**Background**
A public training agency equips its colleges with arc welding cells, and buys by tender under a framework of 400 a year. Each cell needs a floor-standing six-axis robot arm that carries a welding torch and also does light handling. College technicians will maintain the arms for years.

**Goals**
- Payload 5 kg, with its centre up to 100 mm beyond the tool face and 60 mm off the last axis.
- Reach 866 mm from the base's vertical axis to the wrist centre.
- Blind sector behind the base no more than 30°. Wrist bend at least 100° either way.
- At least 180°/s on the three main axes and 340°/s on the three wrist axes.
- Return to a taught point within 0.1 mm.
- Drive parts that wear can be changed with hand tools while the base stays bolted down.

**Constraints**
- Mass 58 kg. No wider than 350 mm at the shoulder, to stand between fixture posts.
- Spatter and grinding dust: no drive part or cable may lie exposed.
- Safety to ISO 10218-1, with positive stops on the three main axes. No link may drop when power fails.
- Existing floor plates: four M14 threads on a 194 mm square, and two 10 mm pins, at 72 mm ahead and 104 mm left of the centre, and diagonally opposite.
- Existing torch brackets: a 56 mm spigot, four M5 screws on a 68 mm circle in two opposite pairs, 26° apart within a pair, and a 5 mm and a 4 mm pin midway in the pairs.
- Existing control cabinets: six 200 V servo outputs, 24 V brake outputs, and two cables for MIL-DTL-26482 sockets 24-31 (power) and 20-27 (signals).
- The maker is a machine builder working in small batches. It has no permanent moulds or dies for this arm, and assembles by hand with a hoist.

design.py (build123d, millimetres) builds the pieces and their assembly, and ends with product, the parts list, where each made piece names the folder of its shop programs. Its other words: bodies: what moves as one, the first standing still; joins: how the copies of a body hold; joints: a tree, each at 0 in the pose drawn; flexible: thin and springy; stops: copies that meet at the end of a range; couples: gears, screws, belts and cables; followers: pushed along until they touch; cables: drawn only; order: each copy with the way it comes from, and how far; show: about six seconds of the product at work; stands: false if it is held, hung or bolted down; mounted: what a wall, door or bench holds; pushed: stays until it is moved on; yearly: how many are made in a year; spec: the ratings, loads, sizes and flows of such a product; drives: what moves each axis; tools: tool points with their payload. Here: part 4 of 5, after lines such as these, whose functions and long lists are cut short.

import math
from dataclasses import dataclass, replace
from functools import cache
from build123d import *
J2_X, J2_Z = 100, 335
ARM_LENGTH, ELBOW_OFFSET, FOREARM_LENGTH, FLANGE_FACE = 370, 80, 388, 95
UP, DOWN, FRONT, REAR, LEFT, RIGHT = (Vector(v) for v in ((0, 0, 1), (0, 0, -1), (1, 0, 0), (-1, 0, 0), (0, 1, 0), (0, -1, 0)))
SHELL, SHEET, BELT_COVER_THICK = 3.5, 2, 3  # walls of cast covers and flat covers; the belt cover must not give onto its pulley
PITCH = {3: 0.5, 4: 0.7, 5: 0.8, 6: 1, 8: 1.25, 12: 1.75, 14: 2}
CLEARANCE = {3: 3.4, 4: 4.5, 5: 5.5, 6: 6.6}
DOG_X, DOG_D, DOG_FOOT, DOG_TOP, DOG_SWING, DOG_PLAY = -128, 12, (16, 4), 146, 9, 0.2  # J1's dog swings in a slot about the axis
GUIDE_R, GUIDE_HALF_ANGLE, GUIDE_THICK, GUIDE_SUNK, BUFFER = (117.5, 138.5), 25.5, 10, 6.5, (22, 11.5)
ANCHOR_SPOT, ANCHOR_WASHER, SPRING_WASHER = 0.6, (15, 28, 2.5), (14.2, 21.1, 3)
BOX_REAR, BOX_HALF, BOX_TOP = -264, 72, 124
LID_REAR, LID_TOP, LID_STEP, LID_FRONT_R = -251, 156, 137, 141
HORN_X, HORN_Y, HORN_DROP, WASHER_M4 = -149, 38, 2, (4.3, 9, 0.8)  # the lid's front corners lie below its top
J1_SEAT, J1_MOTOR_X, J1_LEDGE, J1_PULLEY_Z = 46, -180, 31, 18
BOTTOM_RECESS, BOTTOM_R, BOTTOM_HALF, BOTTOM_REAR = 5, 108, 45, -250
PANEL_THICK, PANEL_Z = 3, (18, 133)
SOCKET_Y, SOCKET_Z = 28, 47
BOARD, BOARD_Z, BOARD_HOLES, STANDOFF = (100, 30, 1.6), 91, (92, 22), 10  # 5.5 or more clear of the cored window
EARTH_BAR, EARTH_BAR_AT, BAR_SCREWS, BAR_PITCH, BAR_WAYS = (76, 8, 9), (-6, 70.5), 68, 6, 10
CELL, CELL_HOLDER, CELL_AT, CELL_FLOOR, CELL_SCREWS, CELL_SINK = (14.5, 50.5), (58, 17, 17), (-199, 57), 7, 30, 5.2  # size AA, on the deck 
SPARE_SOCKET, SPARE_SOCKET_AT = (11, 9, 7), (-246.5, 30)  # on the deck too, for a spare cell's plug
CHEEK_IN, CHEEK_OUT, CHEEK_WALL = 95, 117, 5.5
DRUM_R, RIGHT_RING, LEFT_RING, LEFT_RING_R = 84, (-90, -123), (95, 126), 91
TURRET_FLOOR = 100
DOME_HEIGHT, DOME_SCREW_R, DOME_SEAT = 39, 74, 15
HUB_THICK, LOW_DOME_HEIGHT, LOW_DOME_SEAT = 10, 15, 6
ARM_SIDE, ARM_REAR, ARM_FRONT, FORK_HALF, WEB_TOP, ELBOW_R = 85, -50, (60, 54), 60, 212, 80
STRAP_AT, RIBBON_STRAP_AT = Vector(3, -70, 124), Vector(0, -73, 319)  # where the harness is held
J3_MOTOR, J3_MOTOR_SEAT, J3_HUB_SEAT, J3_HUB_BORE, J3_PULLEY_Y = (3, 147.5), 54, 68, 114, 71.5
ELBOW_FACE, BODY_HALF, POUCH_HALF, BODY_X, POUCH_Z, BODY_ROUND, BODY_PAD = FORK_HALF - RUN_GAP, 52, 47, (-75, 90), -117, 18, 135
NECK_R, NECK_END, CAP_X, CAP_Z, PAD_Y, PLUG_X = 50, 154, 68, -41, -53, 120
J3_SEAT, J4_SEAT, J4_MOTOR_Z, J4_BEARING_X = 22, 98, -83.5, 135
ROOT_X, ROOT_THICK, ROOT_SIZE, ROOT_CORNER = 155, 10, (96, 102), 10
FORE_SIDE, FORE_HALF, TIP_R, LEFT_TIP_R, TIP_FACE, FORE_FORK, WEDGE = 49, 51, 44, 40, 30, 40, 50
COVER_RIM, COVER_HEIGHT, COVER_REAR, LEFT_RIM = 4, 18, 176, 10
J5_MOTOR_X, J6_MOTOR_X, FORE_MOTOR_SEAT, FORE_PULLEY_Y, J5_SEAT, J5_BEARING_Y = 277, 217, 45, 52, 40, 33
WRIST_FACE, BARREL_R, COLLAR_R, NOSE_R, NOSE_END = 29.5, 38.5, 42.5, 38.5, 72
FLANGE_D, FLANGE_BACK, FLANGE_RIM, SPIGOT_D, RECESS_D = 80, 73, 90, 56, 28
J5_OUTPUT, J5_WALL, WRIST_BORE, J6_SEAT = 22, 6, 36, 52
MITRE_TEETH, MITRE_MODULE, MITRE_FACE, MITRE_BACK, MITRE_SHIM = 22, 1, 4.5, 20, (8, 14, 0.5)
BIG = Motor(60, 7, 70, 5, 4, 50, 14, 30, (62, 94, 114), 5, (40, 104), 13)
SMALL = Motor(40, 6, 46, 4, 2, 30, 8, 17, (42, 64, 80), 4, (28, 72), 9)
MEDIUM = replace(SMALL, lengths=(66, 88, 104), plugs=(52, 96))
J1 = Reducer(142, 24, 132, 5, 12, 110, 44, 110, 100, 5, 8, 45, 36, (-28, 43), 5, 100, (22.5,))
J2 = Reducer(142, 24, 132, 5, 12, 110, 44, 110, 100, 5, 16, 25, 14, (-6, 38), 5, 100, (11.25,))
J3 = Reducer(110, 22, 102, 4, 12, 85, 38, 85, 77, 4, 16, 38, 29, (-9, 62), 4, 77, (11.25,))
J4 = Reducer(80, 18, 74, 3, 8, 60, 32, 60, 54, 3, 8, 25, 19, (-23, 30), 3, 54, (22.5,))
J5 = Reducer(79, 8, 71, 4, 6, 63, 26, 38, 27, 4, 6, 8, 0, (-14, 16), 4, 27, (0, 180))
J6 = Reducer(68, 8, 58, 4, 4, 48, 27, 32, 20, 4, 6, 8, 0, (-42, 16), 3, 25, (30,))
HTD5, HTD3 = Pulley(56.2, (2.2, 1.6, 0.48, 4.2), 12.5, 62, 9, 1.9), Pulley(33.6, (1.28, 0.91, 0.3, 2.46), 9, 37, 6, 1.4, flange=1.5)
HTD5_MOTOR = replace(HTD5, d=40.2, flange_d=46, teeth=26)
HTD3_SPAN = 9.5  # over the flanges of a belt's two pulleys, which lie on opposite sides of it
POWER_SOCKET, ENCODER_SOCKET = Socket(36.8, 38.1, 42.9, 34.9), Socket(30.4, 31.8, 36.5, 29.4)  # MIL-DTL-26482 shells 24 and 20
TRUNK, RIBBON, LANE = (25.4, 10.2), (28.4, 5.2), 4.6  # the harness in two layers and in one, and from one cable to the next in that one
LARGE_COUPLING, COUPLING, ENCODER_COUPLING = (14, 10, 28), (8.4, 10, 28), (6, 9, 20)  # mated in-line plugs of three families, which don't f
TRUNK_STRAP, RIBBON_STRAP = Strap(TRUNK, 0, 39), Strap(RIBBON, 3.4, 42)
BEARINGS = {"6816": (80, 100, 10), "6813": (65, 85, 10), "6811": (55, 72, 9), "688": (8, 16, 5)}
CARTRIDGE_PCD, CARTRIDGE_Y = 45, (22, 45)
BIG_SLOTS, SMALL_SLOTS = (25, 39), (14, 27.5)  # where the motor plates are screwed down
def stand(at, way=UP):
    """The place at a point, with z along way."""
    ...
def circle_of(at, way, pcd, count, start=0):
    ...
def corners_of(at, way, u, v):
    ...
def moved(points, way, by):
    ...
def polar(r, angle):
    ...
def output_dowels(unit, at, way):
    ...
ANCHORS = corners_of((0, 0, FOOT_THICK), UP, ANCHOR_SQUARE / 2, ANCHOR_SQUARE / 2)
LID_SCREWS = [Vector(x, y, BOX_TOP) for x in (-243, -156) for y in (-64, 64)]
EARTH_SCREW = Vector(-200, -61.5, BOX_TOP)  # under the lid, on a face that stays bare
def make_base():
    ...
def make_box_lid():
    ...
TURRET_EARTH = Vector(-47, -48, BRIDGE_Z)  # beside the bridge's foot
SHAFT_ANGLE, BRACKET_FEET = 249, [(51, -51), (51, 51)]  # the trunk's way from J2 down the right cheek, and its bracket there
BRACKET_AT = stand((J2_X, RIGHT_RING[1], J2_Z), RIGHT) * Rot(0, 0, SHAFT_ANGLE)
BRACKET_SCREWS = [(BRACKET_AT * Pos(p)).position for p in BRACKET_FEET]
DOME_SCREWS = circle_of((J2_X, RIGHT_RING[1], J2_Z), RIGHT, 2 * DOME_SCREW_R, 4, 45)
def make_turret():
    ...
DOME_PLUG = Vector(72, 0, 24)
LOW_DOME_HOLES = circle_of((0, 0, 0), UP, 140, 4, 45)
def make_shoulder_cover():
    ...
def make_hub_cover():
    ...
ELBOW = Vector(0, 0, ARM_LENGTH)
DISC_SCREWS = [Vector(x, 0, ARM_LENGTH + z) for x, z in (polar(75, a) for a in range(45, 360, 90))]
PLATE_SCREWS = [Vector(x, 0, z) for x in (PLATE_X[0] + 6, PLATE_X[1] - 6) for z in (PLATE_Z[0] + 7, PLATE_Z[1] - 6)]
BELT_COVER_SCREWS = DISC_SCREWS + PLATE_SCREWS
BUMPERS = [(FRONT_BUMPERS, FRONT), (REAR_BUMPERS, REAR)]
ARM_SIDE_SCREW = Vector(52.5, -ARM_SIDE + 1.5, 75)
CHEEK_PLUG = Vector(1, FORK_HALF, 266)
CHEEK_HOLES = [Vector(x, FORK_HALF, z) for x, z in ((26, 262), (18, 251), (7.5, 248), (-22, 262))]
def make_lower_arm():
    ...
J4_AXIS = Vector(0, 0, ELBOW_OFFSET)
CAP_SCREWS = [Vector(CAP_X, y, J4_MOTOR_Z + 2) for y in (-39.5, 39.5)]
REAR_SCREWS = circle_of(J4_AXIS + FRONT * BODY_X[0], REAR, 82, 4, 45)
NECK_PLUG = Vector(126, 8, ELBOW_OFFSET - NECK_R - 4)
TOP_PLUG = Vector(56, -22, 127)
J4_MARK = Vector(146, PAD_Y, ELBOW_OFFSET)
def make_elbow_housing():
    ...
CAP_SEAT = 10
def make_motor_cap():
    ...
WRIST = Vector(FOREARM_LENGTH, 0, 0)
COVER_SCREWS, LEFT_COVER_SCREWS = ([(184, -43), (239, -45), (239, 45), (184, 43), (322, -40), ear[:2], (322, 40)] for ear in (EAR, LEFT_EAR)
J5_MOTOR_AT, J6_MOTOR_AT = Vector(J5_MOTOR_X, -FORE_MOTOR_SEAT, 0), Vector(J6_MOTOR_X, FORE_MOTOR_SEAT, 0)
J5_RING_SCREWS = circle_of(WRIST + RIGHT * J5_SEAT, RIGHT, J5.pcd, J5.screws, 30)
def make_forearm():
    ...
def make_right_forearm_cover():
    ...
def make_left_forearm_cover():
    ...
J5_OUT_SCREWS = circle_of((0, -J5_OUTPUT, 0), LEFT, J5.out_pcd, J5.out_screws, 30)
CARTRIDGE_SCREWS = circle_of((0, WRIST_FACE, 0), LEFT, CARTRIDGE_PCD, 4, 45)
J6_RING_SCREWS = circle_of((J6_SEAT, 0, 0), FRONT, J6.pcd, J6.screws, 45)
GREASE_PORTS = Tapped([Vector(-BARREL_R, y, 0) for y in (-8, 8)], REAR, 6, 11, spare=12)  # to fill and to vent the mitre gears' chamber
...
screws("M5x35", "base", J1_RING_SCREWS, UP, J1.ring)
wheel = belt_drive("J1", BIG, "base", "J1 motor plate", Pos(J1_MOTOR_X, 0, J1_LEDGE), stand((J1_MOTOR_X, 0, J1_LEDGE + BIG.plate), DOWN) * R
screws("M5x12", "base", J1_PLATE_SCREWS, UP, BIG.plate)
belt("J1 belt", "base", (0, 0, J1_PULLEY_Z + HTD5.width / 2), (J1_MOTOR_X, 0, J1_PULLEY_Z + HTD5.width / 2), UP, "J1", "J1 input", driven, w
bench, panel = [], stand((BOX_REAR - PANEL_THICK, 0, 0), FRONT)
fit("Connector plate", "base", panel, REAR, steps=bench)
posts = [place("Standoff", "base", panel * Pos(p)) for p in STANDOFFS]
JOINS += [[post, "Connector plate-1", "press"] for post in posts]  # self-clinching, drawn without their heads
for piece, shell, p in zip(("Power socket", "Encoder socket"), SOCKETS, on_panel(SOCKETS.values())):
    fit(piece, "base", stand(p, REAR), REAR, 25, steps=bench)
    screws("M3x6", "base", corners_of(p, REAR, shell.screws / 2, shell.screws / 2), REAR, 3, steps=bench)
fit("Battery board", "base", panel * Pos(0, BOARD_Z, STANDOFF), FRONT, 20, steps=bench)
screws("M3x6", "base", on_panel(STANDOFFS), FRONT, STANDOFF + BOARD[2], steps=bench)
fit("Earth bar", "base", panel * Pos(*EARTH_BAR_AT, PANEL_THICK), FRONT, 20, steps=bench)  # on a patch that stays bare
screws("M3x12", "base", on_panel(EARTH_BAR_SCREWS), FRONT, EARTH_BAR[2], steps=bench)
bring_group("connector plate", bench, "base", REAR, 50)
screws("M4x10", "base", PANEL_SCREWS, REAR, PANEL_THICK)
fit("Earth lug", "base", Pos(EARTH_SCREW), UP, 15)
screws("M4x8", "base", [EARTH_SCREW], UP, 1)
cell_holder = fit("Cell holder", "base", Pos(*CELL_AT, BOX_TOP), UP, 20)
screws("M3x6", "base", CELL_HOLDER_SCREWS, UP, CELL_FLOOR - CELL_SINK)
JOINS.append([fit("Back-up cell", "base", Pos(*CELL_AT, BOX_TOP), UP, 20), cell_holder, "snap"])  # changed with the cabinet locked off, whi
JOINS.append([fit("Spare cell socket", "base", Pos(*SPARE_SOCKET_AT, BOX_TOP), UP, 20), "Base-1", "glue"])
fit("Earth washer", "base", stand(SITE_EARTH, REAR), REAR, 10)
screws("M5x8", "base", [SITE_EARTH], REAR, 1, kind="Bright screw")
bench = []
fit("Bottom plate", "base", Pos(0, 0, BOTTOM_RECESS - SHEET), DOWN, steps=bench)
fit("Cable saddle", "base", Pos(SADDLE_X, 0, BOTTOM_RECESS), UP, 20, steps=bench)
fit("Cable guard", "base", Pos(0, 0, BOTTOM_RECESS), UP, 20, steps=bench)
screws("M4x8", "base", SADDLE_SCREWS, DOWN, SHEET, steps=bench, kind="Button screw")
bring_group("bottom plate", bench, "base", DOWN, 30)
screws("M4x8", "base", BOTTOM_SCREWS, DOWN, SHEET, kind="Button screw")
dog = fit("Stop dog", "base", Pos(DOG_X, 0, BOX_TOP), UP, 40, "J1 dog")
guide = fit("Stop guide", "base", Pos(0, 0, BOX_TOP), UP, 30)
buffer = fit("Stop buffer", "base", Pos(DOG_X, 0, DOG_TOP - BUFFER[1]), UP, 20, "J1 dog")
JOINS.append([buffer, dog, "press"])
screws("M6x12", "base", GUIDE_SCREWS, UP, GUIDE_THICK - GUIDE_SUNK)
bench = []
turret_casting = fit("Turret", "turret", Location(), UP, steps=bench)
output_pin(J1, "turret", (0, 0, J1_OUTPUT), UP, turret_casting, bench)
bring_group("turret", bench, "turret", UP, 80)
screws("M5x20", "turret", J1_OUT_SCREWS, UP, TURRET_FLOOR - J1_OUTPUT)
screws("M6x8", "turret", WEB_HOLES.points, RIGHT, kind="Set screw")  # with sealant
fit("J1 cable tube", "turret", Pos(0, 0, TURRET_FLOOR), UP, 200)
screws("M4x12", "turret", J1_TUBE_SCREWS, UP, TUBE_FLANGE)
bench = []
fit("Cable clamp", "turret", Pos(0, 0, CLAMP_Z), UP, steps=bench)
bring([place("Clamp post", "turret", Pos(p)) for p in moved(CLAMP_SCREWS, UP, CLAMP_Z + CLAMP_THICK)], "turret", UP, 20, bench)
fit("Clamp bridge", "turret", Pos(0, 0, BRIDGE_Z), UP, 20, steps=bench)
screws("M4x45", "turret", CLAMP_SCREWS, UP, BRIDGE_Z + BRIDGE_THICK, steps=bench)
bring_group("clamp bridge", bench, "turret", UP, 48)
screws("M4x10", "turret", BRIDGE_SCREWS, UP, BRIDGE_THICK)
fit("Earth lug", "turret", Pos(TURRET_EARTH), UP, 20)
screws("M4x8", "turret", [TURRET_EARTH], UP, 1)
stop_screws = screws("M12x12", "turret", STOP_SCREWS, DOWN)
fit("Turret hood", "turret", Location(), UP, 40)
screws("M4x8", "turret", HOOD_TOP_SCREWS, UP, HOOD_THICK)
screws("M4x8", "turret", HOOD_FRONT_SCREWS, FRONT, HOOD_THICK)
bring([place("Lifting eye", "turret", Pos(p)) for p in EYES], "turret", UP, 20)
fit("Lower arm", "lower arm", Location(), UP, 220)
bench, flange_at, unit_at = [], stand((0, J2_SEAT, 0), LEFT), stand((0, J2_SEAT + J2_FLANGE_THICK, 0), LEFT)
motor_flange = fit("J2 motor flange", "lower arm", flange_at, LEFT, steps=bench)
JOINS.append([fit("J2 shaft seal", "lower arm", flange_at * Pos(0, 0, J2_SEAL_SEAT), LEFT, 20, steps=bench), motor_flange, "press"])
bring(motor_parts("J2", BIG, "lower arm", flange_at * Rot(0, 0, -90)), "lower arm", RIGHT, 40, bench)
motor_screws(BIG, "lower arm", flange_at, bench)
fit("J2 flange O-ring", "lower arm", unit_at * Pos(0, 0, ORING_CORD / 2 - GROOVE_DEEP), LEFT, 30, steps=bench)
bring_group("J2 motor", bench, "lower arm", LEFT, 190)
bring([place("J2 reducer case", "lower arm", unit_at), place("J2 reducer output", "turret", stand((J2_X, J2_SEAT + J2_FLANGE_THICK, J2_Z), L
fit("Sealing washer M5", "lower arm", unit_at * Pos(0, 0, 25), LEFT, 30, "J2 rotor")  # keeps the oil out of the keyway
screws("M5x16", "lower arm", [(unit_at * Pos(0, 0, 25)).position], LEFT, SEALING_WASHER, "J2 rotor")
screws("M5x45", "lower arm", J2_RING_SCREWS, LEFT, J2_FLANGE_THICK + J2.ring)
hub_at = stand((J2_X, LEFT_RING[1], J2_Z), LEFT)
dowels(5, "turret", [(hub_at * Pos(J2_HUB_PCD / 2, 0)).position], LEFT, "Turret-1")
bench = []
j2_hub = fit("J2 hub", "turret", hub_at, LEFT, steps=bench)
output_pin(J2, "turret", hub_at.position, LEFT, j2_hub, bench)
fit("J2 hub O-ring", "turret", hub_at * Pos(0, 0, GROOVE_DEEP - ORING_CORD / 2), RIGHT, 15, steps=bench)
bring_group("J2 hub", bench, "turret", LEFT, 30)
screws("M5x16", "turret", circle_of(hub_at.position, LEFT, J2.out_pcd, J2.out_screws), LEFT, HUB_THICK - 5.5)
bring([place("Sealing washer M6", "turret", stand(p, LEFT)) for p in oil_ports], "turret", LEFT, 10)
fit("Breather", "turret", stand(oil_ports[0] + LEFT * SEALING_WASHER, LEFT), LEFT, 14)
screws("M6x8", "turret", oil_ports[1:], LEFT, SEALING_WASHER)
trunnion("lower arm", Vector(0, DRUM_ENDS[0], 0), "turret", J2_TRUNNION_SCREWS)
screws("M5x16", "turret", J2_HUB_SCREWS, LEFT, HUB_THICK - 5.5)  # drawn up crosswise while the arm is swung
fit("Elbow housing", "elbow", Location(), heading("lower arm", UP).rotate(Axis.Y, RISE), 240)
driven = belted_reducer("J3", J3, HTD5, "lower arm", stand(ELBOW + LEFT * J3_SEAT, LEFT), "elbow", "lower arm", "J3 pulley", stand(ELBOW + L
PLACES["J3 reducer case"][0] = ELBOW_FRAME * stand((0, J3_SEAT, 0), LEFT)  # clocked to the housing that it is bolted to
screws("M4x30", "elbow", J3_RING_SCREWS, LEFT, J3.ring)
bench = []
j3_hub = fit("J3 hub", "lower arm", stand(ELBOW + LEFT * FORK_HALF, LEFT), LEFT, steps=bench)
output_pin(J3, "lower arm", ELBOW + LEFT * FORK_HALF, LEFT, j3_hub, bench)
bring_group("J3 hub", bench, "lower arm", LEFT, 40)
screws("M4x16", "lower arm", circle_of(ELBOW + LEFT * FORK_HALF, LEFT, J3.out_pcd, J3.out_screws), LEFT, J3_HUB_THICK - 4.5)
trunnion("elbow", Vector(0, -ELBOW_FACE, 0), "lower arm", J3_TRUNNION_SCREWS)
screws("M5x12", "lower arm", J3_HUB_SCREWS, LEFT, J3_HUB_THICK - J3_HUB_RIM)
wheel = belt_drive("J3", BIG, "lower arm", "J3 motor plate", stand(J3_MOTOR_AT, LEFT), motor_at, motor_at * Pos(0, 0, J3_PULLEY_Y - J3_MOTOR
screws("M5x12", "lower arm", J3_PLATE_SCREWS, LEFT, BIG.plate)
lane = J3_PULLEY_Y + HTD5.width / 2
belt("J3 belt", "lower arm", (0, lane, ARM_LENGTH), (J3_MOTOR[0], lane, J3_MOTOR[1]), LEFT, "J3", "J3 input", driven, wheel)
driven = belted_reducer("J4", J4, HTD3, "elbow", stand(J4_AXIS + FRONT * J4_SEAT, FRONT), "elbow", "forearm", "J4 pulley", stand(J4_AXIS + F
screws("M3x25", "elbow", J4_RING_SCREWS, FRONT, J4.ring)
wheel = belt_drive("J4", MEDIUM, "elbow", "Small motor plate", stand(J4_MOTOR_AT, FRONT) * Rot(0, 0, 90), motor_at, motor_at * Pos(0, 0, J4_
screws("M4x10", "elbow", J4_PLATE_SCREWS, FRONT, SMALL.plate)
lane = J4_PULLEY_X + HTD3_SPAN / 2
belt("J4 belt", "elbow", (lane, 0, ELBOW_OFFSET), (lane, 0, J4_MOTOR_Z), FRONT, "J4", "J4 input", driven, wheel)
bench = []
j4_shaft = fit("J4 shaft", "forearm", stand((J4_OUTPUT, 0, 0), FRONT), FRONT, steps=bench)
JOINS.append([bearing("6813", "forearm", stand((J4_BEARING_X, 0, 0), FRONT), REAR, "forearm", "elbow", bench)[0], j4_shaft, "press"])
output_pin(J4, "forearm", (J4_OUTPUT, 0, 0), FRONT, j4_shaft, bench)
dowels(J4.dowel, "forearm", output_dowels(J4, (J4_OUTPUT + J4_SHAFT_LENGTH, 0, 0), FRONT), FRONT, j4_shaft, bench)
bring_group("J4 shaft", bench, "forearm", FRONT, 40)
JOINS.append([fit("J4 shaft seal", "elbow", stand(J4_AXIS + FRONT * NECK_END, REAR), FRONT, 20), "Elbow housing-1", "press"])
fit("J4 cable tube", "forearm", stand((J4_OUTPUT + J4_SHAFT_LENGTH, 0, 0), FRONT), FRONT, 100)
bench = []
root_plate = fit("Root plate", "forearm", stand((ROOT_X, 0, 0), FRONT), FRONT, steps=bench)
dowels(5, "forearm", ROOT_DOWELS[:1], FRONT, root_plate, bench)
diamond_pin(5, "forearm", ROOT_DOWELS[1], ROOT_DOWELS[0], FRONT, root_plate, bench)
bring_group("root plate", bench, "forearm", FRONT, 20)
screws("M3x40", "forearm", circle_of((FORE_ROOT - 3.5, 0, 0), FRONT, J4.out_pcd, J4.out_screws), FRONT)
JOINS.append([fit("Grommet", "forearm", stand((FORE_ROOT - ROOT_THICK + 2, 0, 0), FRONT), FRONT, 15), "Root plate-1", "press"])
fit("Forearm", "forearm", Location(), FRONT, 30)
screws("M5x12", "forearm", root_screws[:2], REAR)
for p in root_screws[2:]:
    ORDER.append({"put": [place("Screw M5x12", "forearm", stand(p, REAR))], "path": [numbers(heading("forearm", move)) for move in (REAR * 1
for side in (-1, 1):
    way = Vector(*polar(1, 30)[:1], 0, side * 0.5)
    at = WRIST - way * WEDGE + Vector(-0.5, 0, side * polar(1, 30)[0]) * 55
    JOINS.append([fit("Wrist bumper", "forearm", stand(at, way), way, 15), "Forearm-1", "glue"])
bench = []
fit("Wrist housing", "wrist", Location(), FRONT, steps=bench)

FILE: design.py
screws("M6x8", "wrist", moved(GREASE_PORTS.points, FRONT, 0.5), REAR, steps=bench, kind="Set screw")  # with sealant, over 12 g of gear grease
bring_group("wrist housing", bench, "wrist", FRONT, 110)
dowels(J5.dowel, "wrist", output_dowels(J5, (0, -J5_OUTPUT, 0), RIGHT), RIGHT, "Wrist housing-1")
unit_at, wheel_at = stand(WRIST + RIGHT * (J5_SEAT + J5.ring), LEFT), stand(WRIST + RIGHT * FORE_PULLEY_Y, RIGHT)
driven = belted_reducer("J5", J5, HTD3, "forearm", unit_at, "forearm", "wrist", "Small pulley", wheel_at, "M3x8", RIGHT)
PLACES["J5 reducer output"][0] = WRIST_FRAME * stand(RIGHT * (J5_SEAT + J5.ring), LEFT)  # clocked to the wrist housing
hinge("J5 input", "forearm", "J5 input", unit_at.position, RIGHT)
screws("M4x12", "forearm", J5_RING_SCREWS, RIGHT, J5.ring - 4)
screws("M4x12", "wrist", J5_OUT_SCREWS, LEFT, J5_WALL)
bench, shaft_at = [], stand(ORIGIN, LEFT)
cartridge = fit("Bevel cartridge", "wrist", shaft_at * Pos(0, 0, WRIST_FACE), LEFT, steps=bench)
JOINS.append([bearing("6811", "wrist", shaft_at * Pos(0, 0, J5_BEARING_Y), RIGHT, "wrist", "forearm", bench)[0], cartridge, "press"])
JOINS.append([fit("Cross shaft seal", "wrist", stand(LEFT * (CARTRIDGE_Y[0] + 6 + J6_SEAL[2]), RIGHT), RIGHT, 20, steps=bench), cartridge, "press"])
for y, way in ((CARTRIDGE_Y[0], RIGHT), (CARTRIDGE_Y[1] - BEARINGS["688"][2], LEFT)):
    inner, outer = bearing("688", "wrist", shaft_at * Pos(0, 0, y), way, "J6 cross shaft", "wrist", bench)
    JOINS += [[outer, cartridge, "press"], [inner, "Cross shaft-1", "glue"]]  # retaining compound
fit("Cross shaft", "wrist", shaft_at, RIGHT, 50, "J6 cross shaft", bench)
fit("Pulley spacer", "wrist", shaft_at * Pos(0, 0, CARTRIDGE_Y[1]), LEFT, 25, "J6 cross shaft", bench)
cross_wheel = fit("Small pulley", "wrist", shaft_at * Pos(0, 0, FORE_PULLEY_Y), LEFT, 20, "J6 cross shaft", bench)
set_screws("M3x8", "wrist", shaft_at, [FRONT], CROSS_SET, 3.5, "J6 cross shaft", bench)
fit("Mitre shim", "wrist", shaft_at * Pos(0, 0, MITRE_BACK), RIGHT, 20, "J6 cross shaft", bench)
cross_gear = fit("Mitre gear", "wrist", shaft_at, RIGHT, 20, "J6 cross shaft", bench)
set_screws("M3x4", "wrist", shaft_at, [FRONT], MITRE_SET, 3.5, "J6 cross shaft", bench)
bring_group("bevel cartridge", bench, "wrist", LEFT, 60)
screws("M3x20", "wrist", CARTRIDGE_SCREWS, LEFT, CARTRIDGE_LENGTH - 3.2)
bench, unit_at, gear_at = [], stand((J6_SEAT, 0, 0), FRONT), stand(ORIGIN, FRONT) * Rot(0, 0, 180 / MITRE_TEETH)
bring([place("J6 reducer case", "wrist", unit_at), place("J6 reducer output", "flange", unit_at), place("J6 wave generator", "wrist", gear_at * Pos(0, 0, J6_SEAT), "J6 input")], "wrist", FRONT, steps=bench)
fit("Mitre shim", "wrist", gear_at * Pos(0, 0, MITRE_BACK), REAR, 20, "J6 input", bench)
input_gear = fit("Mitre gear", "wrist", gear_at, REAR, 20, "J6 input", bench)
set_screws("M3x4", "wrist", gear_at, [FRONT], MITRE_SET, 3.5, "J6 input", bench)
bring_group("J6 reducer", bench, "wrist", FRONT, 80)
hinge("J6 input", "wrist", "J6 input", (J6_SEAT, 0, 0), FRONT)
hinge("J6 cross shaft", "wrist", "J6 cross shaft", (0, WRIST_FACE, 0), LEFT)
screws("M4x16", "wrist", J6_RING_SCREWS, FRONT, J6.ring)
bench = []
tool_flange = fit("Tool flange", "flange", stand(ORIGIN, FRONT), FRONT, steps=bench)
output_pin(J6, "flange", (J6_OUTPUT, 0, 0), FRONT, tool_flange, bench)
bring_group("tool flange", bench, "flange", FRONT, 30)
screws("M4x12", "flange", circle_of((FLANGE_RIM - FLANGE_SUNK, 0, 0), FRONT, J6.out_pcd, J6.out_screws), FRONT)
lane = FORE_PULLEY_Y + HTD3_SPAN / 2
for joint, at, way, drive, driven in (("J5", J5_MOTOR_AT, RIGHT, "J5 input", driven), ("J6", J6_MOTOR_AT, LEFT, "J6 cross shaft", cross_wheel)):
    motor_at = Plane(at, x_dir=UP, z_dir=way).location
    wheel = belt_drive(joint, SMALL, "forearm", "Small motor plate", stand(at, way), motor_at, motor_at * Pos(0, 0, CROSS_END - FORE_MOTOR_SEAT) * Rot(180, 0, 0), (way, 100))
    screws("M4x10", "forearm", corners_of(at, way, *SMALL_SLOTS), way, SMALL.plate)
    belt(f"{joint} belt", "forearm", WRIST + way * lane, Vector(at.X, 0, 0) + way * lane, way, joint, drive, driven, wheel)

# ---- The harness's straps and couplings, and the covers. The covers go on with liquid gasket
fit("Cable bracket", "turret", BRACKET_AT, RIGHT, 25)
screws("M4x12", "turret", BRACKET_SCREWS, RIGHT, CABLE_BRACKET.thick)
strap("Trunk strap", TRUNK_STRAP, "turret", BRACKET_AT * Pos(BRACKET_STRAP, 0, CABLE_BRACKET.thick) * Rot(0, 0, 90), "M4x8")
tie_plate = fit("Coupling plate", "lower arm", stand(STRAP_AT + LEFT * SHEET, RIGHT), RIGHT, 25)
strap("Trunk strap", TRUNK_STRAP, "lower arm", stand(STRAP_AT, RIGHT), "M4x12")
strap("Ribbon strap", RIBBON_STRAP, "lower arm", stand(RIBBON_STRAP_AT, RIGHT), "M4x10")
DUCT_Y = STRAP_AT.Y - TRUNK[1] / 2
ARM_SIZES, ELBOW_SIZES = (LARGE_COUPLING, ENCODER_COUPLING), (COUPLING, ENCODER_COUPLING)
ARM_COUPLINGS = {lead: (stand(STRAP_AT, RIGHT) * Pos(p + UP * ARM_SIZES[lead[1]][1] / 2)).position for lead, p in PEGS.items()}
JOINS += [[fit("Snap-in encoder coupling" if signal else "Snap-in coupling", "lower arm", stand(p, RIGHT), RIGHT, 25), tie_plate, "snap"] for (_, signal), p in ARM_COUPLINGS.items()]
fit("Box lid", "base", Location(), UP, 40)
bring([place("Lid washer", "base", Pos(p.X, p.Y, LID_TOP - 0.5)) for p in LID_SCREWS], "base", UP, 10)
screws("M4x40", "base", LID_SCREWS, UP, LID_TOP - 0.5 + WASHER_M4[2] - BOX_TOP)
dome_at = stand((J2_X, RIGHT_RING[1], J2_Z), RIGHT)
fit("Shoulder cover", "turret", dome_at, RIGHT, 30)
screws("M5x25", "turret", DOME_SCREWS, RIGHT, DOME_SEAT)
screws("M4x8", "turret", [(dome_at * Pos(DOME_PLUG)).position], FRONT, kind="Button screw")
fit("Hub cover", "turret", hub_at * Pos(0, 0, HUB_THICK), LEFT, 30)
screws("M4x12", "turret", [(hub_at * Pos(p + UP * HUB_THICK)).position for p in LOW_DOME_HOLES], LEFT, LOW_DOME_SEAT)
fit("Elbow disc", "lower arm", stand(ELBOW + RIGHT * ARM_SIDE, RIGHT), RIGHT, 20)
fit("Arm plate", "lower arm", stand(RIGHT * ARM_SIDE, RIGHT), RIGHT, 5)
screws("M4x8", "lower arm", DISC_SCREWS + PLATE_SCREWS, RIGHT, ARM_SIDE + SHEET)
screws("M8x6", "lower arm", [CHEEK_PLUG + LEFT * 6.5], LEFT, kind="Set screw")
screws("M3x4", "lower arm", CHEEK_HOLES, LEFT, 6.5, kind="Set screw")  # all five with sealant
fit("Belt cover", "lower arm", stand(LEFT * (ARM_SIDE + BELT_COVER_THICK), RIGHT), LEFT, 5)
screws("M4x8", "lower arm", BELT_COVER_SCREWS, LEFT, ARM_SIDE + BELT_COVER_THICK)
for seats, way in BUMPERS:
    bring([place("Yellow bumper", "lower arm", stand(p, way)) for p in seats], "lower arm", way, 15)
screws("M3x5", "lower arm", [ARM_SIDE_SCREW], RIGHT, kind="Bright screw")
fit("Motor cap", "elbow", Location(), FRONT, 25)
screws("M4x16", "elbow", CAP_SCREWS, FRONT, CAP_SEAT, kind="Bright screw")
bench, holder_at = [], stand((BODY_X[0] + TRAY_FOOT, HOLDER_Y, ELBOW_OFFSET), FRONT)
fit("Rear cover", "elbow", stand(J4_AXIS + FRONT * BODY_X[0], REAR), REAR, steps=bench)
tray = fit("Harness tray", "elbow", Location(), FRONT, 20, steps=bench)
holder = fit("Coupling holder", "elbow", holder_at, UP, 25, steps=bench)
screws("M4x10", "elbow", [(holder_at * Pos(p)).position for p in HOLDER_SCREWS], REAR, SHEET + TRAY_FOOT, steps=bench, kind="Button screw")
ELBOW_COUPLINGS = {lead: (holder_at * Pos(p)).position for lead, (p, _) in HOLDER_WINDOWS.items()}
JOINS += [[fit("Encoder coupling" if signal else "Coupling", "elbow", stand(p, FRONT), UP, 30, steps=bench), holder, "clamp"] for (_, signal), p in ELBOW_COUPLINGS.items()]
tie = place("Cable tie", "elbow")
bench.append({"put": [tie], "in_place": "tied"})
JOINS.append([tie, tray, "tie"])
ORDER += [{"group": "rear cover", "steps": bench}, {"put": ["@rear cover"], "path": [numbers(heading("elbow", move)) for move in ((0, 3, 6), REAR * 30, UP * 7, REAR * 76)]}]
screws("M4x8", "elbow", REAR_SCREWS, REAR, SHEET)
screws("M6x10", "elbow", [NECK_PLUG], DOWN)
screws("M4x5", "elbow", [TOP_PLUG + DOWN], UP, kind="Set screw")
JOINS.append([fit("Blanking plug", "elbow", stand((PLUG_X, PAD_Y, ELBOW_OFFSET), RIGHT), RIGHT, 15), "Elbow housing-1", "press"])
fit("J4 zero mark", "elbow", stand(J4_MARK, RIGHT) * Rot(0, 0, 90), RIGHT, 10)
screws("M3x6", "elbow", [J4_MARK], RIGHT, ZERO_MARK.thick, kind="Bright screw")
mark = Vector(ROOT_X + ROOT_THICK / 2, -ROOT_SIZE[0] / 2, 0)
fit("J4 zero mark", "forearm", stand(mark, RIGHT), RIGHT, 10)
screws("M3x5", "forearm", [mark], RIGHT, ZERO_MARK.thick, kind="Bright screw")
right_screws, left_screws = ([Vector(x, 0, z) for x, z in spots] for spots in (COVER_SCREWS, LEFT_COVER_SCREWS))
fit("Right forearm cover", "forearm", stand(RIGHT * FORE_SIDE, RIGHT), RIGHT, 30)
screws("M4x10", "forearm", right_screws, RIGHT, FORE_SIDE + COVER_RIM)
fit("Left forearm cover", "forearm", stand(LEFT * FORE_SIDE, LEFT), LEFT, 30)
screws("M4x16", "forearm", left_screws[:4], LEFT, FORE_SIDE + LEFT_RIM)
screws("M4x10", "forearm", left_screws[4:], LEFT, FORE_SIDE + COVER_RIM)
fit("Wrist pointer", "wrist", stand((POINTER_SCREWS[0].X, POINTER_Y, 0), RIGHT) * Rot(0, 0, -90), RIGHT, 2)
screws("M3x5", "wrist", POINTER_SCREWS, RIGHT, POINTER.thick)
mark = Vector(FLANGE_MARK.Z, -FLANGE_FLAT, 0)
fit("J6 zero mark", "flange", stand(mark, RIGHT) * Rot(0, 0, -90), RIGHT, 10)
screws("M3x6", "flange", [mark], RIGHT, ZERO_MARK.thick)
for piece, level in (("Anchor washer", 0), ("Spring washer", ANCHOR_WASHER[2]), ("Anchor bolt", ANCHOR_WASHER[2] + SPRING_WASHER[2])):
    for p in moved(ANCHORS, UP, level - ANCHOR_SPOT):
        ORDER.append({"put": [place(piece, "base", Pos(p))], "path": [[0, 0, 45], [0, p.Y, 0]]})


# ================================================================ Harness
# Every joint's cables lie in a slack loop between two clamps, untwisted at mid-range, and twist by less than 360 degrees a metre.
# The leads of J2 to J6 are plugged to their motors on the bench, and meet the harness in couplings behind the arm plate and the rear cover.
# The cables are led through with their contacts crimped on, and get the housings of couplings and plugs afterwards.
FLAT, EDGE = 19, 27  # bend radii of the trunk, flat and on edge
COLUMN = {"earth": -3, "J2": -2, "J6": -1, "J5": 0, "J4": 1, "J3": 2}  # side by side, the encoder cables in one layer and the power cables in the other
BOARD_PLUG_Y = {joint: 15 * (k - 2.5) for k, joint in enumerate(("J1", "J2", "J6", "J5", "J4", "J3"))}
BOARD_PLUG_Z, BOARD_INLET, BOARD_CELL_PLUG, PLUG_TOP = 95, (24, 81), (-30, 83), BOX_REAR - PANEL_THICK + STANDOFF + BOARD[2] + 6
SOCKET_BACK, DROP_X, TRUNK_Z = BOX_REAR - PANEL_THICK + 14, -133, BOTTOM_RECESS + 5
POWER_PINS = {"J1": (5, -4), "J2": (-3, -12), "J6": (-6, -6), "J5": (-7, 0), "J4": (-7, 6), "J3": (-6, 12), "earth": (11, 4)}  # where the leads leave the socket
BAR_WAY = {name: k for k, name in enumerate(("base", "J3", "J4", "J5", "J6", "J2", "J1", "turret", "earth"))}  # the tenth is spare
RAY, ACROSS = (Vector(x, 0, z) for x, z in (polar(1, SHAFT_ANGLE), polar(1, SHAFT_ANGLE + 90)))
SHAFT_Y, DOME_Y, RIBBON_Y = -(CHEEK_IN + CHEEK_OUT) / 2, RIGHT_RING[1] - CABLE_BRACKET.thick - TRUNK[1] / 2, RIBBON_STRAP_AT.Y - RIBBON_STRAP.floor - RIBBON[1] / 2


def ray(r, y, radius=FLAT):
    return *(Vector(J2_X, y, J2_Z) + RAY * r), radius

# Corners of the packs; a fourth number is the bend's radius where it is not the flat one.
J1_RISE = [(DROP_X, 0, 32), (DROP_X, 0, TRUNK_Z), (2.5, 0, TRUNK_Z), (2.5, 0, 60)]
J1_LOOP = [(2.5, 0, TURRET_FLOOR), (2.5, 0, 125), (70, 0, 125, EDGE), (70, -65, 125, EDGE), (15, -65, 125), (-15, -65, 143), (-76, -65, 143, EDGE), (-76, 0, 143, EDGE),
           (0, 0, 143), (0, 0, 192), (47, 0, 192, EDGE), (47, -30, 192)]
SHAFT = [ray(152, -80), ray(152, SHAFT_Y), ray(71, SHAFT_Y), ray(57, DOME_Y), ray(0, DOME_Y), ray(0, -110)]
J2_LOOP = [(0, -79, 0), (0, -58, 0), (0, -58, -48, EDGE), (55, -58, -48, EDGE), (55, -58, 22, EDGE), (STRAP_AT.X, -58, 62, EDGE), (STRAP_AT.X, -58, 95), (STRAP_AT.X, DUCT_Y, 107), (STRAP_AT.X, DUCT_Y, STRAP_AT.Z + 5)]
J3_LOOP = [(0, HOLDER_Y - 28, 0), (0, HOLDER_Y, 0, 28), (-20, HOLDER_Y, 34), (-47, HOLDER_Y, 34), (-47, HOLDER_Y, -45), (42, HOLDER_Y, -45), (42, HOLDER_Y, TRAY_Z[0] - RIBBON[1] / 2),
           (TIE_X - TIE[0] / 2, HOLDER_Y, TRAY_Z[0] - RIBBON[1] / 2)]
J4_COIL = [(60, 0, 0), (48, 0, 0), *[Vector(20 - 4 * k, *polar(34, -45 - 90 * k)) + (0, -8, 5) for k in range(10)], (-18, -32, 5)]  # about the J4 axis
COIL_WIDE = Vector(0, *polar(1, -60))


def laid(link, corners, radius=FLAT, lane=(0, 0), wide=None):
    """A cable's points and headings round the corners. In a pack that sets out with its width along wide, lane is its place across and through the pack."""
    spots = [Vector(tuple(corner)[:3]) for corner in corners]
    legs = [(b - a).normalized() for a, b in zip(spots, spots[1:])]
    wide, stations = wide or Vector(), []
    in_lane = lambda spot, way: [link, numbers(point(link, spot + wide * lane[0] + way.cross(wide) * lane[1])), numbers(heading(link, way))]
    stations.append(in_lane(spots[0], legs[0]))
    for corner, spot, come, go in zip(corners[1:], spots[1:], legs, legs[1:]):
        reach = (*corner, radius)[3] * math.tan(math.radians(come.get_angle(go)) / 2)
        stations.append(in_lane(spot - come * reach, come))
        wide -= (come + go) * (wide.dot(go) / (1 + come.dot(go)))
        stations.append(in_lane(spot + go * reach, go))
    stations.append(in_lane(spots[-1], legs[-1]))
    return [here for before, here in zip([None, *stations], stations) if not before or math.dist(before[1], here[1]) > 0.2]


def cable(d, finish, through):
    return {"d": d, "finish": finish, "through": through}


def trunk_lane(name, signal):
    return (4.2 * (COLUMN[name] + 0.5), LAYER) if signal else (5 * COLUMN[name], -LAYER)


def into_trunk(start, name, signal, level, radius):
    """Past the J1 motor at its own level, then down, along the bottom plate and up the tube."""
    a, b = lane = trunk_lane(name, signal)
    across = [(DROP_X + b, tuple(start[-1])[1], level), (DROP_X + b, a, level), (DROP_X + b, a, 40)]
    return laid("base", [*start, *across], radius) + laid("base", J1_RISE, FLAT, lane, LEFT)


def power_pin(name):
    return Vector(SOCKET_BACK, POWER_PINS[name][0] - SOCKET_Y, SOCKET_Z + POWER_PINS[name][1])


def motor_plug(joint, signal, radius):
    """The face of the power or the encoder plug, and the corner where the lead turns; they look at each other along the motor."""
    motor, _, where, _ = MOTORS[joint]
    way = 1 if signal else -1
    return [(where * Pos(motor.side / 2 + motor.plug / 2, 0, way * (motor.plug / 2 + ahead) - motor.plugs[signal])).position for ahead in (0, radius)]


def dog_leg(before, link, end):
    """On from a cable's last point, in two equal arcs, to one that lies to its side."""
    start, way = Vector(before[1]), Vector(before[2])
    chord = (end - start).normalized()
    return [[link, numbers((start + end) / 2), numbers(chord * 2 * chord.dot(way) - way)], [link, numbers(end), numbers(way)]]


def from_socket(joint):
    """The first corners of a black cable; J1's goes on in a loop beside its motor, so that the connector plate can be drawn off."""
    pin = power_pin(joint)
    return [pin, pin + FRONT * 8, (-212, -40, 45) if joint == "J1" else (-212, -50, 76 + 5.5 * COLUMN[joint])]


def to_arm(joint, signal, radius):
    """From the socket or the board, through J1 and J2, to the strap behind the arm plate."""
    k, lane, start = COLUMN[joint], trunk_lane(joint, signal), from_socket(joint)
    if signal:
        plug = Vector(PLUG_TOP, BOARD_PLUG_Y[joint], BOARD_PLUG_Z)
        start = [plug, plug + FRONT * (20 - 2 * k), (-222 - 2 * k, 46 + 2 * k, 76 - 5.5 * k)]
    return (into_trunk(start, joint, signal, start[-1][2], radius) + laid("turret", J1_LOOP, FLAT, lane, LEFT)
            + laid("turret", SHAFT, FLAT, lane, ACROSS) + laid("lower arm", J2_LOOP, FLAT, lane, FRONT))


def to_elbow(joint, signal, radius):
    """Up the duct, flat through J3, round the loop in the elbow to the tie under the tray, and up into its coupling."""
    flat, tied = (-RIBBON_LANES[joint, signal], 0), Vector(J3_LOOP[-1]) + LEFT * RIBBON_LANES[joint, signal]
    end = ELBOW_COUPLINGS[joint, signal] + DOWN * ELBOW_SIZES[signal][2] / 2
    duct = (laid("lower arm", [(STRAP_AT.X, DUCT_Y, 190), (STRAP_AT.X, DUCT_Y, 250)], FLAT, trunk_lane(joint, signal), REAR)
            + laid("lower arm", [(0, RIBBON_Y + 1, 290), (0, RIBBON_Y + 1, 302)], radius, flat, REAR)
            + laid("lower arm", [(0, RIBBON_Y, RIBBON_STRAP_AT.Z - 5), (0, RIBBON_Y, ARM_LENGTH), (0, RIBBON_Y + 16, ARM_LENGTH)], 16, flat, REAR))
    loop = laid("elbow", J3_LOOP, 16, flat, Vector(J3_LOOP[2]).sub(J3_LOOP[1][:3]).normalized())
    return duct + dog_leg(duct[-1], "elbow", Vector(loop[0][1])) + loop[1:] + laid("elbow", [tied, (end.X, end.Y, tied.Z), end], radius)[1:]


def motor_leads(joint, signal):
    """The harness's cable, and beyond the coupling the motor's own lead."""
    d, finish = LEAD_D[signal], "grey plastic" if signal else "black rubber"
    radius = 3 * d + 1
    face, corner = motor_plug(joint, signal, radius)
    if joint == "J1":  # its plugs lie open under the lid, and their leads leave sideways
        face += (face - corner).normalized() * BIG.plug / 2 + RIGHT * BIG.plug / 2
        plug = Vector(PLUG_TOP, BOARD_PLUG_Y[joint], BOARD_PLUG_Z)
        start = [plug, plug + FRONT * 14, (-205, -38, 108)] if signal else from_socket(joint)
        _, y, z = start[-1]
        return [cable(d, finish, laid("base", [*start, (-165, y, z), (-165, y, face.Z), (face.X, y, face.Z), face], radius - 0.6))]
    harness = to_arm(joint, signal, radius)
    if joint in ("J2", "J3"):
        at, half, beside = ARM_COUPLINGS[joint, signal], ARM_SIZES[signal][2] / 2, 37.5 if joint == "J2" else -33
        harness += dog_leg(harness[-1], "lower arm", point("lower arm", at + DOWN * half))
        top, turn = at + UP * half, at.Z + 30.5 - 3.5 * signal
        lead = laid("lower arm", [top, (top.X, top.Y, turn), (beside, corner.Y, turn), (beside, corner.Y, corner.Z), corner, face], radius)
        return [cable(d, finish, harness), cable(d, finish, lead)]
    harness += to_elbow(joint, signal, radius)
    top = ELBOW_COUPLINGS[joint, signal] + UP * ELBOW_SIZES[signal][2] / 2
    over = top + UP * radius
    if joint == "J4":
        down = (-31, -41) if signal else (-30, -33)
        lead = laid("elbow", [top, over, (*down, over.Z), (*down, -35 + 20 * (not signal)), corner + (0, -10, 36 - 14 * signal), corner, face], radius)
        return [cable(d, finish, harness), cable(d, finish, lead)]
    y, z = WRIST_LANES[joint, signal]
    under = [corner + FRONT * 32.5, (corner.X + 32.5, corner.Y, -27), (198 + z, corner.Y, -27), (178 + z, y, z), (ROOT_X - 5, y, z)]  # once round the motor, so that it can be drawn out
    lead = laid("forearm", [face, corner, *under], radius) + laid("elbow", moved(J4_COIL, UP, ELBOW_OFFSET), FLAT, (y, -z), COIL_WIDE)
    last = (ELBOW_FRAME.inverse() * Pos(lead[-1][1])).position
    lead += laid("elbow", [last, (last.X, last.Y, over.Z), over, top], radius)[1:]
    return [cable(d, finish, harness), cable(d, finish, lead)]


def bar_way(name):
    return Vector(BOX_REAR + EARTH_BAR[2], EARTH_BAR_AT[0] + BAR_PITCH * (BAR_WAY[name] - (BAR_WAYS - 1) / 2), EARTH_BAR_AT[1])


def earth_leads():
    """Green and yellow, all to the earth bar: the fourth core of each black cable, the socket's earth pin, and the base's and the turret's own leads."""
    cores = []
    for joint in MOTORS:  # each core leaves its cable where the sheath is stripped
        _, low, high = (Vector(p) for p in from_socket(joint))
        split, way = low + (high - low) * 0.75, bar_way(joint)
        cores.append(laid("base", [split, split + (low - high).normalized() * 5, way + FRONT * 6, way], 6))
    pin, way = power_pin("earth"), bar_way("earth")
    inlet = laid("base", [pin, pin + FRONT * 10, (pin.X + 10, way.Y, way.Z), way], 9)
    base_lug, turret_lug, way = EARTH_SCREW + LUG_END, TURRET_EARTH + LUG_END, bar_way("base")
    to_base = laid("base", [way, way + FRONT * 12, (-232, -48, 98), (-170, -48, 98), (-170, -48, base_lug.Z), (-185, -39, base_lug.Z), base_lug + LEFT * 11, base_lug], 9)
    way, (a, b) = bar_way("turret"), trunk_lane("earth", 1)
    to_turret = into_trunk([way, way + FRONT * 22, (-222, -20, 56), (-208, -50, 56)], "earth", 1, 56, 9)
    to_turret += laid("turret", [*J1_LOOP[:9], (0, 0, CLAMP_Z + CLAMP_THICK)], FLAT, (a, b), LEFT)
    to_turret += laid("turret", [(-b, a, CLAMP_Z + CLAMP_THICK), (-b, a, 196), (turret_lug.X, a, 196), turret_lug + LEFT * 8, turret_lug], 9)[1:]
    return [cable(d, "#9acd32 plastic", through) for d, leads in ((1.8, cores), (3, (inlet, to_base, to_turret))) for through in leads]


def cell_lead():
    """From the holder across behind the J1 motor, and down to its plug on the board."""
    start, plug = Vector(CELL_AT[0] - 25, CELL_AT[1] - CELL_HOLDER[1] / 2, BOX_TOP + 3), Vector(PLUG_TOP, *BOARD_CELL_PLUG)
    return cable(2.5, "#c0281e plastic", laid("base", [start, start + RIGHT * 10, (-229, 20, 118), (-229, plug.Y, 118), (-229, plug.Y, plug.Z), plug], 8))


def spare_cell_lead():
    """From the top of the board, up past the deck's edge, to the spare cell's socket."""
    x, y, low, high = SPARE_SOCKET_AT[0] + SPARE_SOCKET[0] / 2, SPARE_SOCKET_AT[1], 103, BOX_TOP + 5
    return cable(2.5, "#c0281e plastic", laid("base", [(PLUG_TOP, y, low), (x + 9, y, low), (x + 9, y, high), (x, y, high)], 8))


def copies(piece, solid):
    return [where * solid for where in PLACES[piece]]


if __name__ == "__main__":
    assembly = Compound(children=[
        *copies("Base", make_base()),  # Base
        *copies("J1 reducer case", make_reducer_case(J1)),  # J1 reducer case
        *copies("J1 reducer output", make_reducer_output(J1)),  # J1 reducer output
        *copies("J1 wave generator", make_wave_generator(J1)),  # J1 wave generator
        *copies("J1 pulley", make_j1_pulley()),  # J1 pulley
        *copies("J1 motor plate", make_j1_motor_plate()),  # J1 motor plate
        *copies("Large motor stator", make_motor_stator(BIG)),  # Large motor stator
        *copies("Large motor rotor", make_motor_rotor(BIG)),  # Large motor rotor
        *copies("Large motor brake", make_motor_brake(BIG)),  # Large motor brake
        *copies("Large motor encoder", make_motor_encoder(BIG)),  # Large motor encoder
        *copies("Large motor pulley", make_large_motor_pulley()),  # Large motor pulley
        *copies("J1 belt", make_belt(HTD5, HTD5_MOTOR, -J1_MOTOR_X)),  # J1 belt
        *copies("Stop dog", make_stop_dog()),  # Stop dog
        *copies("Stop guide", make_stop_guide()),  # Stop guide
        *copies("Stop buffer", make_ring(DOG_D - 0.2, *BUFFER, 1)),  # Stop buffer
        *copies("Diamond pin 3x8", make_diamond_pin(3)),  # Diamond pin 3x8
        *copies("Diamond pin 4x10", make_diamond_pin(4)),  # Diamond pin 4x10
        *copies("Diamond pin 5x10", make_diamond_pin(5)),  # Diamond pin 5x10
        *copies("Dowel 3x8", make_ring(0, 3, 8, 0.3)),  # Dowel 3x8
        *copies("Dowel 4x10", make_ring(0, 4, 10, 0.4)),  # Dowel 4x10
        *copies("Dowel 5x10", make_ring(0, 5, 10, 0.5)),  # Dowel 5x10
        *copies("Turret", make_turret()),  # Turret
        *copies("J1 cable tube", make_j1_cable_tube()),  # J1 cable tube
        *copies("Clamp post", make_ring(CLEARANCE[4], 10, CLAMP_POST)),  # Clamp post
        *copies("Cable clamp", make_cable_clamp()),  # Cable clamp
        *copies("Clamp bridge", make_clamp_bridge()),  # Clamp bridge
        *copies("Turret hood", make_turret_hood()),  # Turret hood
        *copies("Lifting eye", make_lifting_eye()),  # Lifting eye
        *copies("Lower arm", make_lower_arm()),  # Lower arm
        *copies("J2 motor flange", make_j2_motor_flange()),  # J2 motor flange
        *copies("J2 shaft seal", make_oil_seal(*J2_SEAL)),  # J2 shaft seal
        *copies("J2 flange O-ring", make_oring(J2_FLANGE_ORING)),  # J2 flange O-ring
        *copies("J2 reducer case", make_reducer_case(J2)),  # J2 reducer case
        *copies("J2 reducer output", make_reducer_output(J2)),  # J2 reducer output
        *copies("J2 wave generator", make_wave_generator(J2)),  # J2 wave generator
        *copies("Sealing washer M5", make_ring(5.2, 9, SEALING_WASHER)),  # Sealing washer M5
        *copies("J2 hub", make_j2_hub()),  # J2 hub
        *copies("J2 hub O-ring", make_oring(J2_HUB_ORING)),  # J2 hub O-ring
        *copies("Sealing washer M6", make_ring(6.2, 10, SEALING_WASHER)),  # Sealing washer M6
        *copies("Breather", make_breather()),  # Breather
        *copies("Bearing 6816 inner ring", make_bearing_ring("6816", outer=False)),  # Bearing 6816 inner ring
        *copies("Bearing 6816 outer ring", make_bearing_ring("6816", outer=True)),  # Bearing 6816 outer ring
        *copies("Trunnion", make_trunnion()),  # Trunnion
        *copies("Trunnion liner", make_trunnion_liner()),  # Trunnion liner
        *copies("Elbow housing", make_elbow_housing()),  # Elbow housing
        *copies("J3 reducer case", make_reducer_case(J3)),  # J3 reducer case

        *copies("J3 reducer output", make_reducer_output(J3)),  # J3 reducer output
        *copies("J3 wave generator", make_wave_generator(J3)),  # J3 wave generator
        *copies("J3 pulley", make_j3_pulley()),  # J3 pulley
        *copies("J3 hub", make_j3_hub()),  # J3 hub
        *copies("J3 motor plate", make_j3_motor_plate()),  # J3 motor plate
        *copies("J3 belt", make_belt(HTD5, HTD5_MOTOR, math.dist(J3_MOTOR, (0, ARM_LENGTH)))),  # J3 belt
        *copies("J4 reducer case", make_reducer_case(J4)),  # J4 reducer case
        *copies("J4 reducer output", make_reducer_output(J4)),  # J4 reducer output
        *copies("J4 wave generator", make_wave_generator(J4)),  # J4 wave generator
        *copies("J4 pulley", make_j4_pulley()),  # J4 pulley
        *copies("Small motor plate", make_small_motor_plate()),  # Small motor plate
        *copies("Medium motor stator", make_motor_stator(MEDIUM)),  # Medium motor stator
        *copies("Medium motor rotor", make_motor_rotor(MEDIUM)),  # Medium motor rotor
        *copies("Medium motor brake", make_motor_brake(MEDIUM)),  # Medium motor brake
        *copies("Medium motor encoder", make_motor_encoder(MEDIUM)),  # Medium motor encoder
        *copies("Small motor stator", make_motor_stator(SMALL)),  # Small motor stator
        *copies("Small motor rotor", make_motor_rotor(SMALL)),  # Small motor rotor
        *copies("Small motor brake", make_motor_brake(SMALL)),  # Small motor brake
        *copies("Small motor encoder", make_motor_encoder(SMALL)),  # Small motor encoder
        *copies("Small pulley", make_small_pulley()),  # Small pulley
        *copies("J4 belt", make_belt(HTD3, HTD3, ELBOW_OFFSET - J4_MOTOR_Z)),  # J4 belt
        *copies("Bearing 6813 inner ring", make_bearing_ring("6813", outer=False)),  # Bearing 6813 inner ring
        *copies("Bearing 6813 outer ring", make_bearing_ring("6813", outer=True)),  # Bearing 6813 outer ring
        *copies("J4 shaft seal", make_oil_seal(*J4_SEAL)),  # J4 shaft seal
        *copies("J4 shaft", make_j4_shaft()),  # J4 shaft
        *copies("J4 cable tube", make_j4_cable_tube()),  # J4 cable tube
        *copies("Root plate", make_root_plate()),  # Root plate
        *copies("Grommet", make_grommet()),  # Grommet
        *copies("Forearm", make_forearm()),  # Forearm
        *copies("Wrist bumper", make_wrist_bumper()),  # Wrist bumper
        *copies("Wrist housing", make_wrist_housing()),  # Wrist housing
        *copies("J5 reducer case", make_reducer_case(J5)),  # J5 reducer case
        *copies("J5 reducer output", make_reducer_output(J5)),  # J5 reducer output
        *copies("J5 wave generator", make_wave_generator(J5)),  # J5 wave generator
        *copies("Bearing 6811 inner ring", make_bearing_ring("6811", outer=False)),  # Bearing 6811 inner ring
        *copies("Bearing 6811 outer ring", make_bearing_ring("6811", outer=True)),  # Bearing 6811 outer ring
        *copies("Bevel cartridge", make_bevel_cartridge()),  # Bevel cartridge
        *copies("Bearing 688 inner ring", make_bearing_ring("688", outer=False)),  # Bearing 688 inner ring
        *copies("Bearing 688 outer ring", make_bearing_ring("688", outer=True)),  # Bearing 688 outer ring
        *copies("Cross shaft", make_cross_shaft()),  # Cross shaft
        *copies("Cross shaft seal", make_oil_seal(*J6_SEAL)),  # Cross shaft seal
        *copies("Mitre shim", make_ring(*MITRE_SHIM)),  # Mitre shim
        *copies("Pulley spacer", make_pulley_spacer()),  # Pulley spacer
        *copies("Mitre gear", make_mitre_gear()),  # Mitre gear
        *copies("J6 reducer case", make_reducer_case(J6)),  # J6 reducer case
        *copies("J6 reducer output", make_reducer_output(J6)),  # J6 reducer output
        *copies("J6 wave generator", make_wave_generator(J6)),  # J6 wave generator
        *copies("Tool flange", make_tool_flange()),  # Tool flange
        *copies("J5 belt", make_belt(HTD3, HTD3, FOREARM_LENGTH - J5_MOTOR_X)),  # J5 belt
        *copies("J6 belt", make_belt(HTD3, HTD3, FOREARM_LENGTH - J6_MOTOR_X)),  # J6 belt
        *copies("Connector plate", make_connector_plate()),  # Connector plate
        *copies("Standoff", make_ring(3, 4.2, STANDOFF)),  # Standoff
        *copies("Power socket", make_socket(POWER_SOCKET)),  # Power socket
        *copies("Encoder socket", make_socket(ENCODER_SOCKET)),  # Encoder socket
        *copies("Battery board", make_battery_board()),  # Battery board
        *copies("Earth bar", make_earth_bar()),  # Earth bar
        *copies("Cell holder", make_cell_holder()),  # Cell holder
        *copies("Back-up cell", make_cell()),  # Back-up cell
        *copies("Spare cell socket", make_spare_cell_socket()),  # Spare cell socket
        *copies("Earth lug", make_earth_lug()),  # Earth lug
        *copies("Earth washer", make_ring(5.3, 10, 1)),  # Earth washer
        *copies("Box lid", make_box_lid()),  # Box lid
        *copies("Lid washer", make_ring(*WASHER_M4)),  # Lid washer
        *copies("Bottom plate", make_bottom_plate()),  # Bottom plate
        *copies("Cable saddle", make_cable_saddle()),  # Cable saddle
        *copies("Cable guard", make_cable_guard()),  # Cable guard
        *copies("Cable bracket", make_cable_bracket()),  # Cable bracket
        *copies("Trunk strap", make_strap(TRUNK_STRAP)),  # Trunk strap
        *copies("Ribbon strap", make_strap(RIBBON_STRAP)),  # Ribbon strap
        *copies("Coupling plate", make_coupling_plate()),  # Coupling plate
        *copies("Snap-in coupling", make_coupling(LARGE_COUPLING, peg=True)),  # Snap-in coupling
        *copies("Snap-in encoder coupling", make_coupling(ENCODER_COUPLING, peg=True)),  # Snap-in encoder coupling
        *copies("Coupling", make_coupling(COUPLING)),  # Coupling
        *copies("Encoder coupling", make_coupling(ENCODER_COUPLING)),  # Encoder coupling
        *copies("Coupling holder", make_coupling_holder()),  # Coupling holder
        *copies("Harness tray", make_harness_tray()),  # Harness tray
        *copies("Cable tie", make_cable_tie()),  # Cable tie
        *copies("Shoulder cover", make_shoulder_cover()),  # Shoulder cover
        *copies("Hub cover", make_hub_cover()),  # Hub cover
        *copies("Elbow disc", make_elbow_disc()),  # Elbow disc
        *copies("Arm plate", make_arm_plate()),  # Arm plate
        *copies("Belt cover", make_belt_cover()),  # Belt cover
        *copies("Yellow bumper", make_bumper()),  # Yellow bumper
        *copies("Motor cap", make_motor_cap()),  # Motor cap
        *copies("Rear cover", make_rear_cover()),  # Rear cover
        *copies("Blanking plug", make_blanking_plug()),  # Blanking plug
        *copies("J4 zero mark", make_zero_mark()),  # J4 zero mark
        *copies("Right forearm cover", make_right_forearm_cover()),  # Right forearm cover
        *copies("Left forearm cover", make_left_forearm_cover()),  # Left forearm cover
        *copies("Wrist pointer", make_wrist_pointer()),  # Wrist pointer
        *copies("J6 zero mark", make_zero_mark()),  # J6 zero mark
        *copies("Anchor washer", make_ring(*ANCHOR_WASHER)),  # Anchor washer
        *copies("Spring washer", make_spring_washer()),  # Spring washer
        *copies("Anchor bolt", make_anchor_bolt()),  # Anchor bolt
        *copies("Bright screw M3x5", make_screw(3, 5)),  # Bright screw M3x5
        *copies("Bright screw M3x6", make_screw(3, 6)),  # Bright screw M3x6
        *copies("Bright screw M4x16", make_screw(4, 16)),  # Bright screw M4x16
        *copies("Bright screw M5x8", make_screw(5, 8)),  # Bright screw M5x8
        *copies("Button screw M4x8", make_button_screw(8)),  # Button screw M4x8
        *copies("Button screw M4x10", make_button_screw(10)),  # Button screw M4x10
        *copies("Screw M3x5", make_screw(3, 5)),  # Screw M3x5
        *copies("Screw M3x6", make_screw(3, 6)),  # Screw M3x6
        *copies("Screw M3x12", make_screw(3, 12)),  # Screw M3x12
        *copies("Screw M3x20", make_screw(3, 20)),  # Screw M3x20
        *copies("Screw M3x25", make_screw(3, 25)),  # Screw M3x25
        *copies("Screw M3x40", make_screw(3, 40)),  # Screw M3x40
        *copies("Screw M4x8", make_screw(4, 8)),  # Screw M4x8
        *copies("Screw M4x10", make_screw(4, 10)),  # Screw M4x10
        *copies("Screw M4x12", make_screw(4, 12)),  # Screw M4x12
        *copies("Screw M4x16", make_screw(4, 16)),  # Screw M4x16
        *copies("Screw M4x30", make_screw(4, 30)),  # Screw M4x30
        *copies("Screw M4x40", make_screw(4, 40)),  # Screw M4x40
        *copies("Screw M4x45", make_screw(4, 45)),  # Screw M4x45
        *copies("Screw M5x12", make_screw(5, 12)),  # Screw M5x12
        *copies("Screw M5x16", make_screw(5, 16)),  # Screw M5x16
        *copies("Screw M5x20", make_screw(5, 20)),  # Screw M5x20
        *copies("Screw M5x25", make_screw(5, 25)),  # Screw M5x25
        *copies("Screw M5x35", make_screw(5, 35)),  # Screw M5x35
        *copies("Screw M5x45", make_screw(5, 45)),  # Screw M5x45
        *copies("Screw M6x8", make_screw(6, 8)),  # Screw M6x8
        *copies("Screw M6x10", make_screw(6, 10)),  # Screw M6x10
        *copies("Screw M6x12", make_screw(6, 12)),  # Screw M6x12
        *copies("Screw M12x12", make_screw(12, 12)),  # Screw M12x12
        *copies("Set screw M3x4", make_set_screw(3, 4)),  # Set screw M3x4
        *copies("Set screw M3x6", make_set_screw(3, 6)),  # Set screw M3x6
        *copies("Set screw M3x8", make_set_screw(3, 8)),  # Set screw M3x8
        *copies("Set screw M4x5", make_set_screw(4, 5)),  # Set screw M4x5
        *copies("Set screw M4x6", make_set_screw(4, 6)),  # Set screw M4x6
        *copies("Set screw M4x8", make_set_screw(4, 8)),  # Set screw M4x8
        *copies("Set screw M6x8", make_set_screw(6, 8)),  # Set screw M6x8
        *copies("Set screw M8x6", make_set_screw(8, 6)),  # Set screw M8x6
    ])

GREEN, BLACK = "#cfe2c2 paint", "blackened steel"


def made(name, material, finish):
    return {name: {"folder": name.lower().replace(" ", "_"), "material": material, "finish": finish}}


def thread(d, start, end, male=False):
    return {"male": male, "d": d, "pitch": PITCH[d], "from": numbers(Vector(start)), "to": numbers(Vector(end))}


def motor_pieces(size, name, grams, threads=()):
    finishes = {"stator": "black paint", "rotor": "steel", "brake": "dark grey paint", "encoder": "black plastic"}
    return {f"{size} motor {part}": {"bought": name, "finish": finish, "grams": g, **({"threads": threads} if part == "rotor" and threads else {})} for (part, finish), g in zip(finishes.items(), grams)}


def reducer_pieces(joint, unit, name, grams):
    threads = [thread(unit.out_screw, p, p + DOWN * depth) for p, depth in output_threads(unit)]
    return {f"{joint} reducer case": {"bought": name, "finish": BLACK, "grams": grams[0]},
            f"{joint} reducer output": {"bought": name, "finish": "steel", "grams": grams[1], "threads": threads},
            f"{joint} wave generator": {"bought": name, "finish": "steel", "grams": grams[2]}}


def bearing_pieces(number, grams):
    name = "deep groove ball bearing {}-2RS C3, {} x {} x {}".format(number, *BEARINGS[number])
    return {f"Bearing {number} {ring} ring": {"bought": name, "finish": "steel", "grams": g} for ring, g in zip(("inner", "outer"), grams)}


def fastener_pieces():
    """The black cap screws are of class 12.9; on aluminium they are tightened as class 8.8, which their seats bear."""
    kinds = {"Screw": ("ISO4762", BLACK), "Bright screw": ("ISO4762", "stainless steel"), "Button screw": ("ISO7380", BLACK), "Set screw": ("ISO4026", BLACK)}
    return {piece: {"bought": f"{kinds[kind][0]} {size}", "finish": kinds[kind][1]} for piece in PLACES for kind, _, size in [piece.rpartition(" ")] if kind in kinds}


def drive(joint, rated, peak, speed, **more):
    return {"joint": joint, "by": MOTORS[joint][3][:2], "rated": rated, "peak": peak, "speed": speed, "brake": True, **more}


def geared(joint, follows, ratio):
    return {"follows": follows, "drive": joint, "ratio": ratio, "between": [f"{joint} wave generator-1", f"{joint} reducer output-1" if joint != "J3" else "J3 reducer case-1"], "unit": True}


product = {
    "name": "Six-axis welding robot arm",
    "yearly": 400,
    "pieces": {
        **made("Base", "cast iron", GREEN),
        # The A356 castings come from the foundry in the T6 temper.
        **{k: v for name in ("Box lid", "Turret", "Shoulder cover", "Hub cover", "Lower arm", "Elbow housing", "Motor cap", "Forearm", "Right forearm cover", "Left forearm cover", "Wrist housing") for k, v in made(name, "aluminium A356", GREEN).items()},
        **{k: v for name in ("Elbow disc", "Arm plate", "Belt cover", "Rear cover", "Bottom plate", "Turret hood") for k, v in made(name, "aluminium 5052-H32", GREEN).items()},
        **{k: v for name in ("J1 motor plate", "J3 motor plate", "Small motor plate", "Stop guide", "Clamp bridge", "Cable bracket", "Coupling plate") for k, v in made(name, "mild steel S235", "zinc steel").items()},
        **{k: v for name in ("Large motor pulley", "J1 pulley", "J3 pulley", "J4 pulley", "Small pulley", "J2 motor flange", "J3 hub", "Pulley spacer") for k, v in made(name, "aluminium 6061-T6", "aluminium").items()},
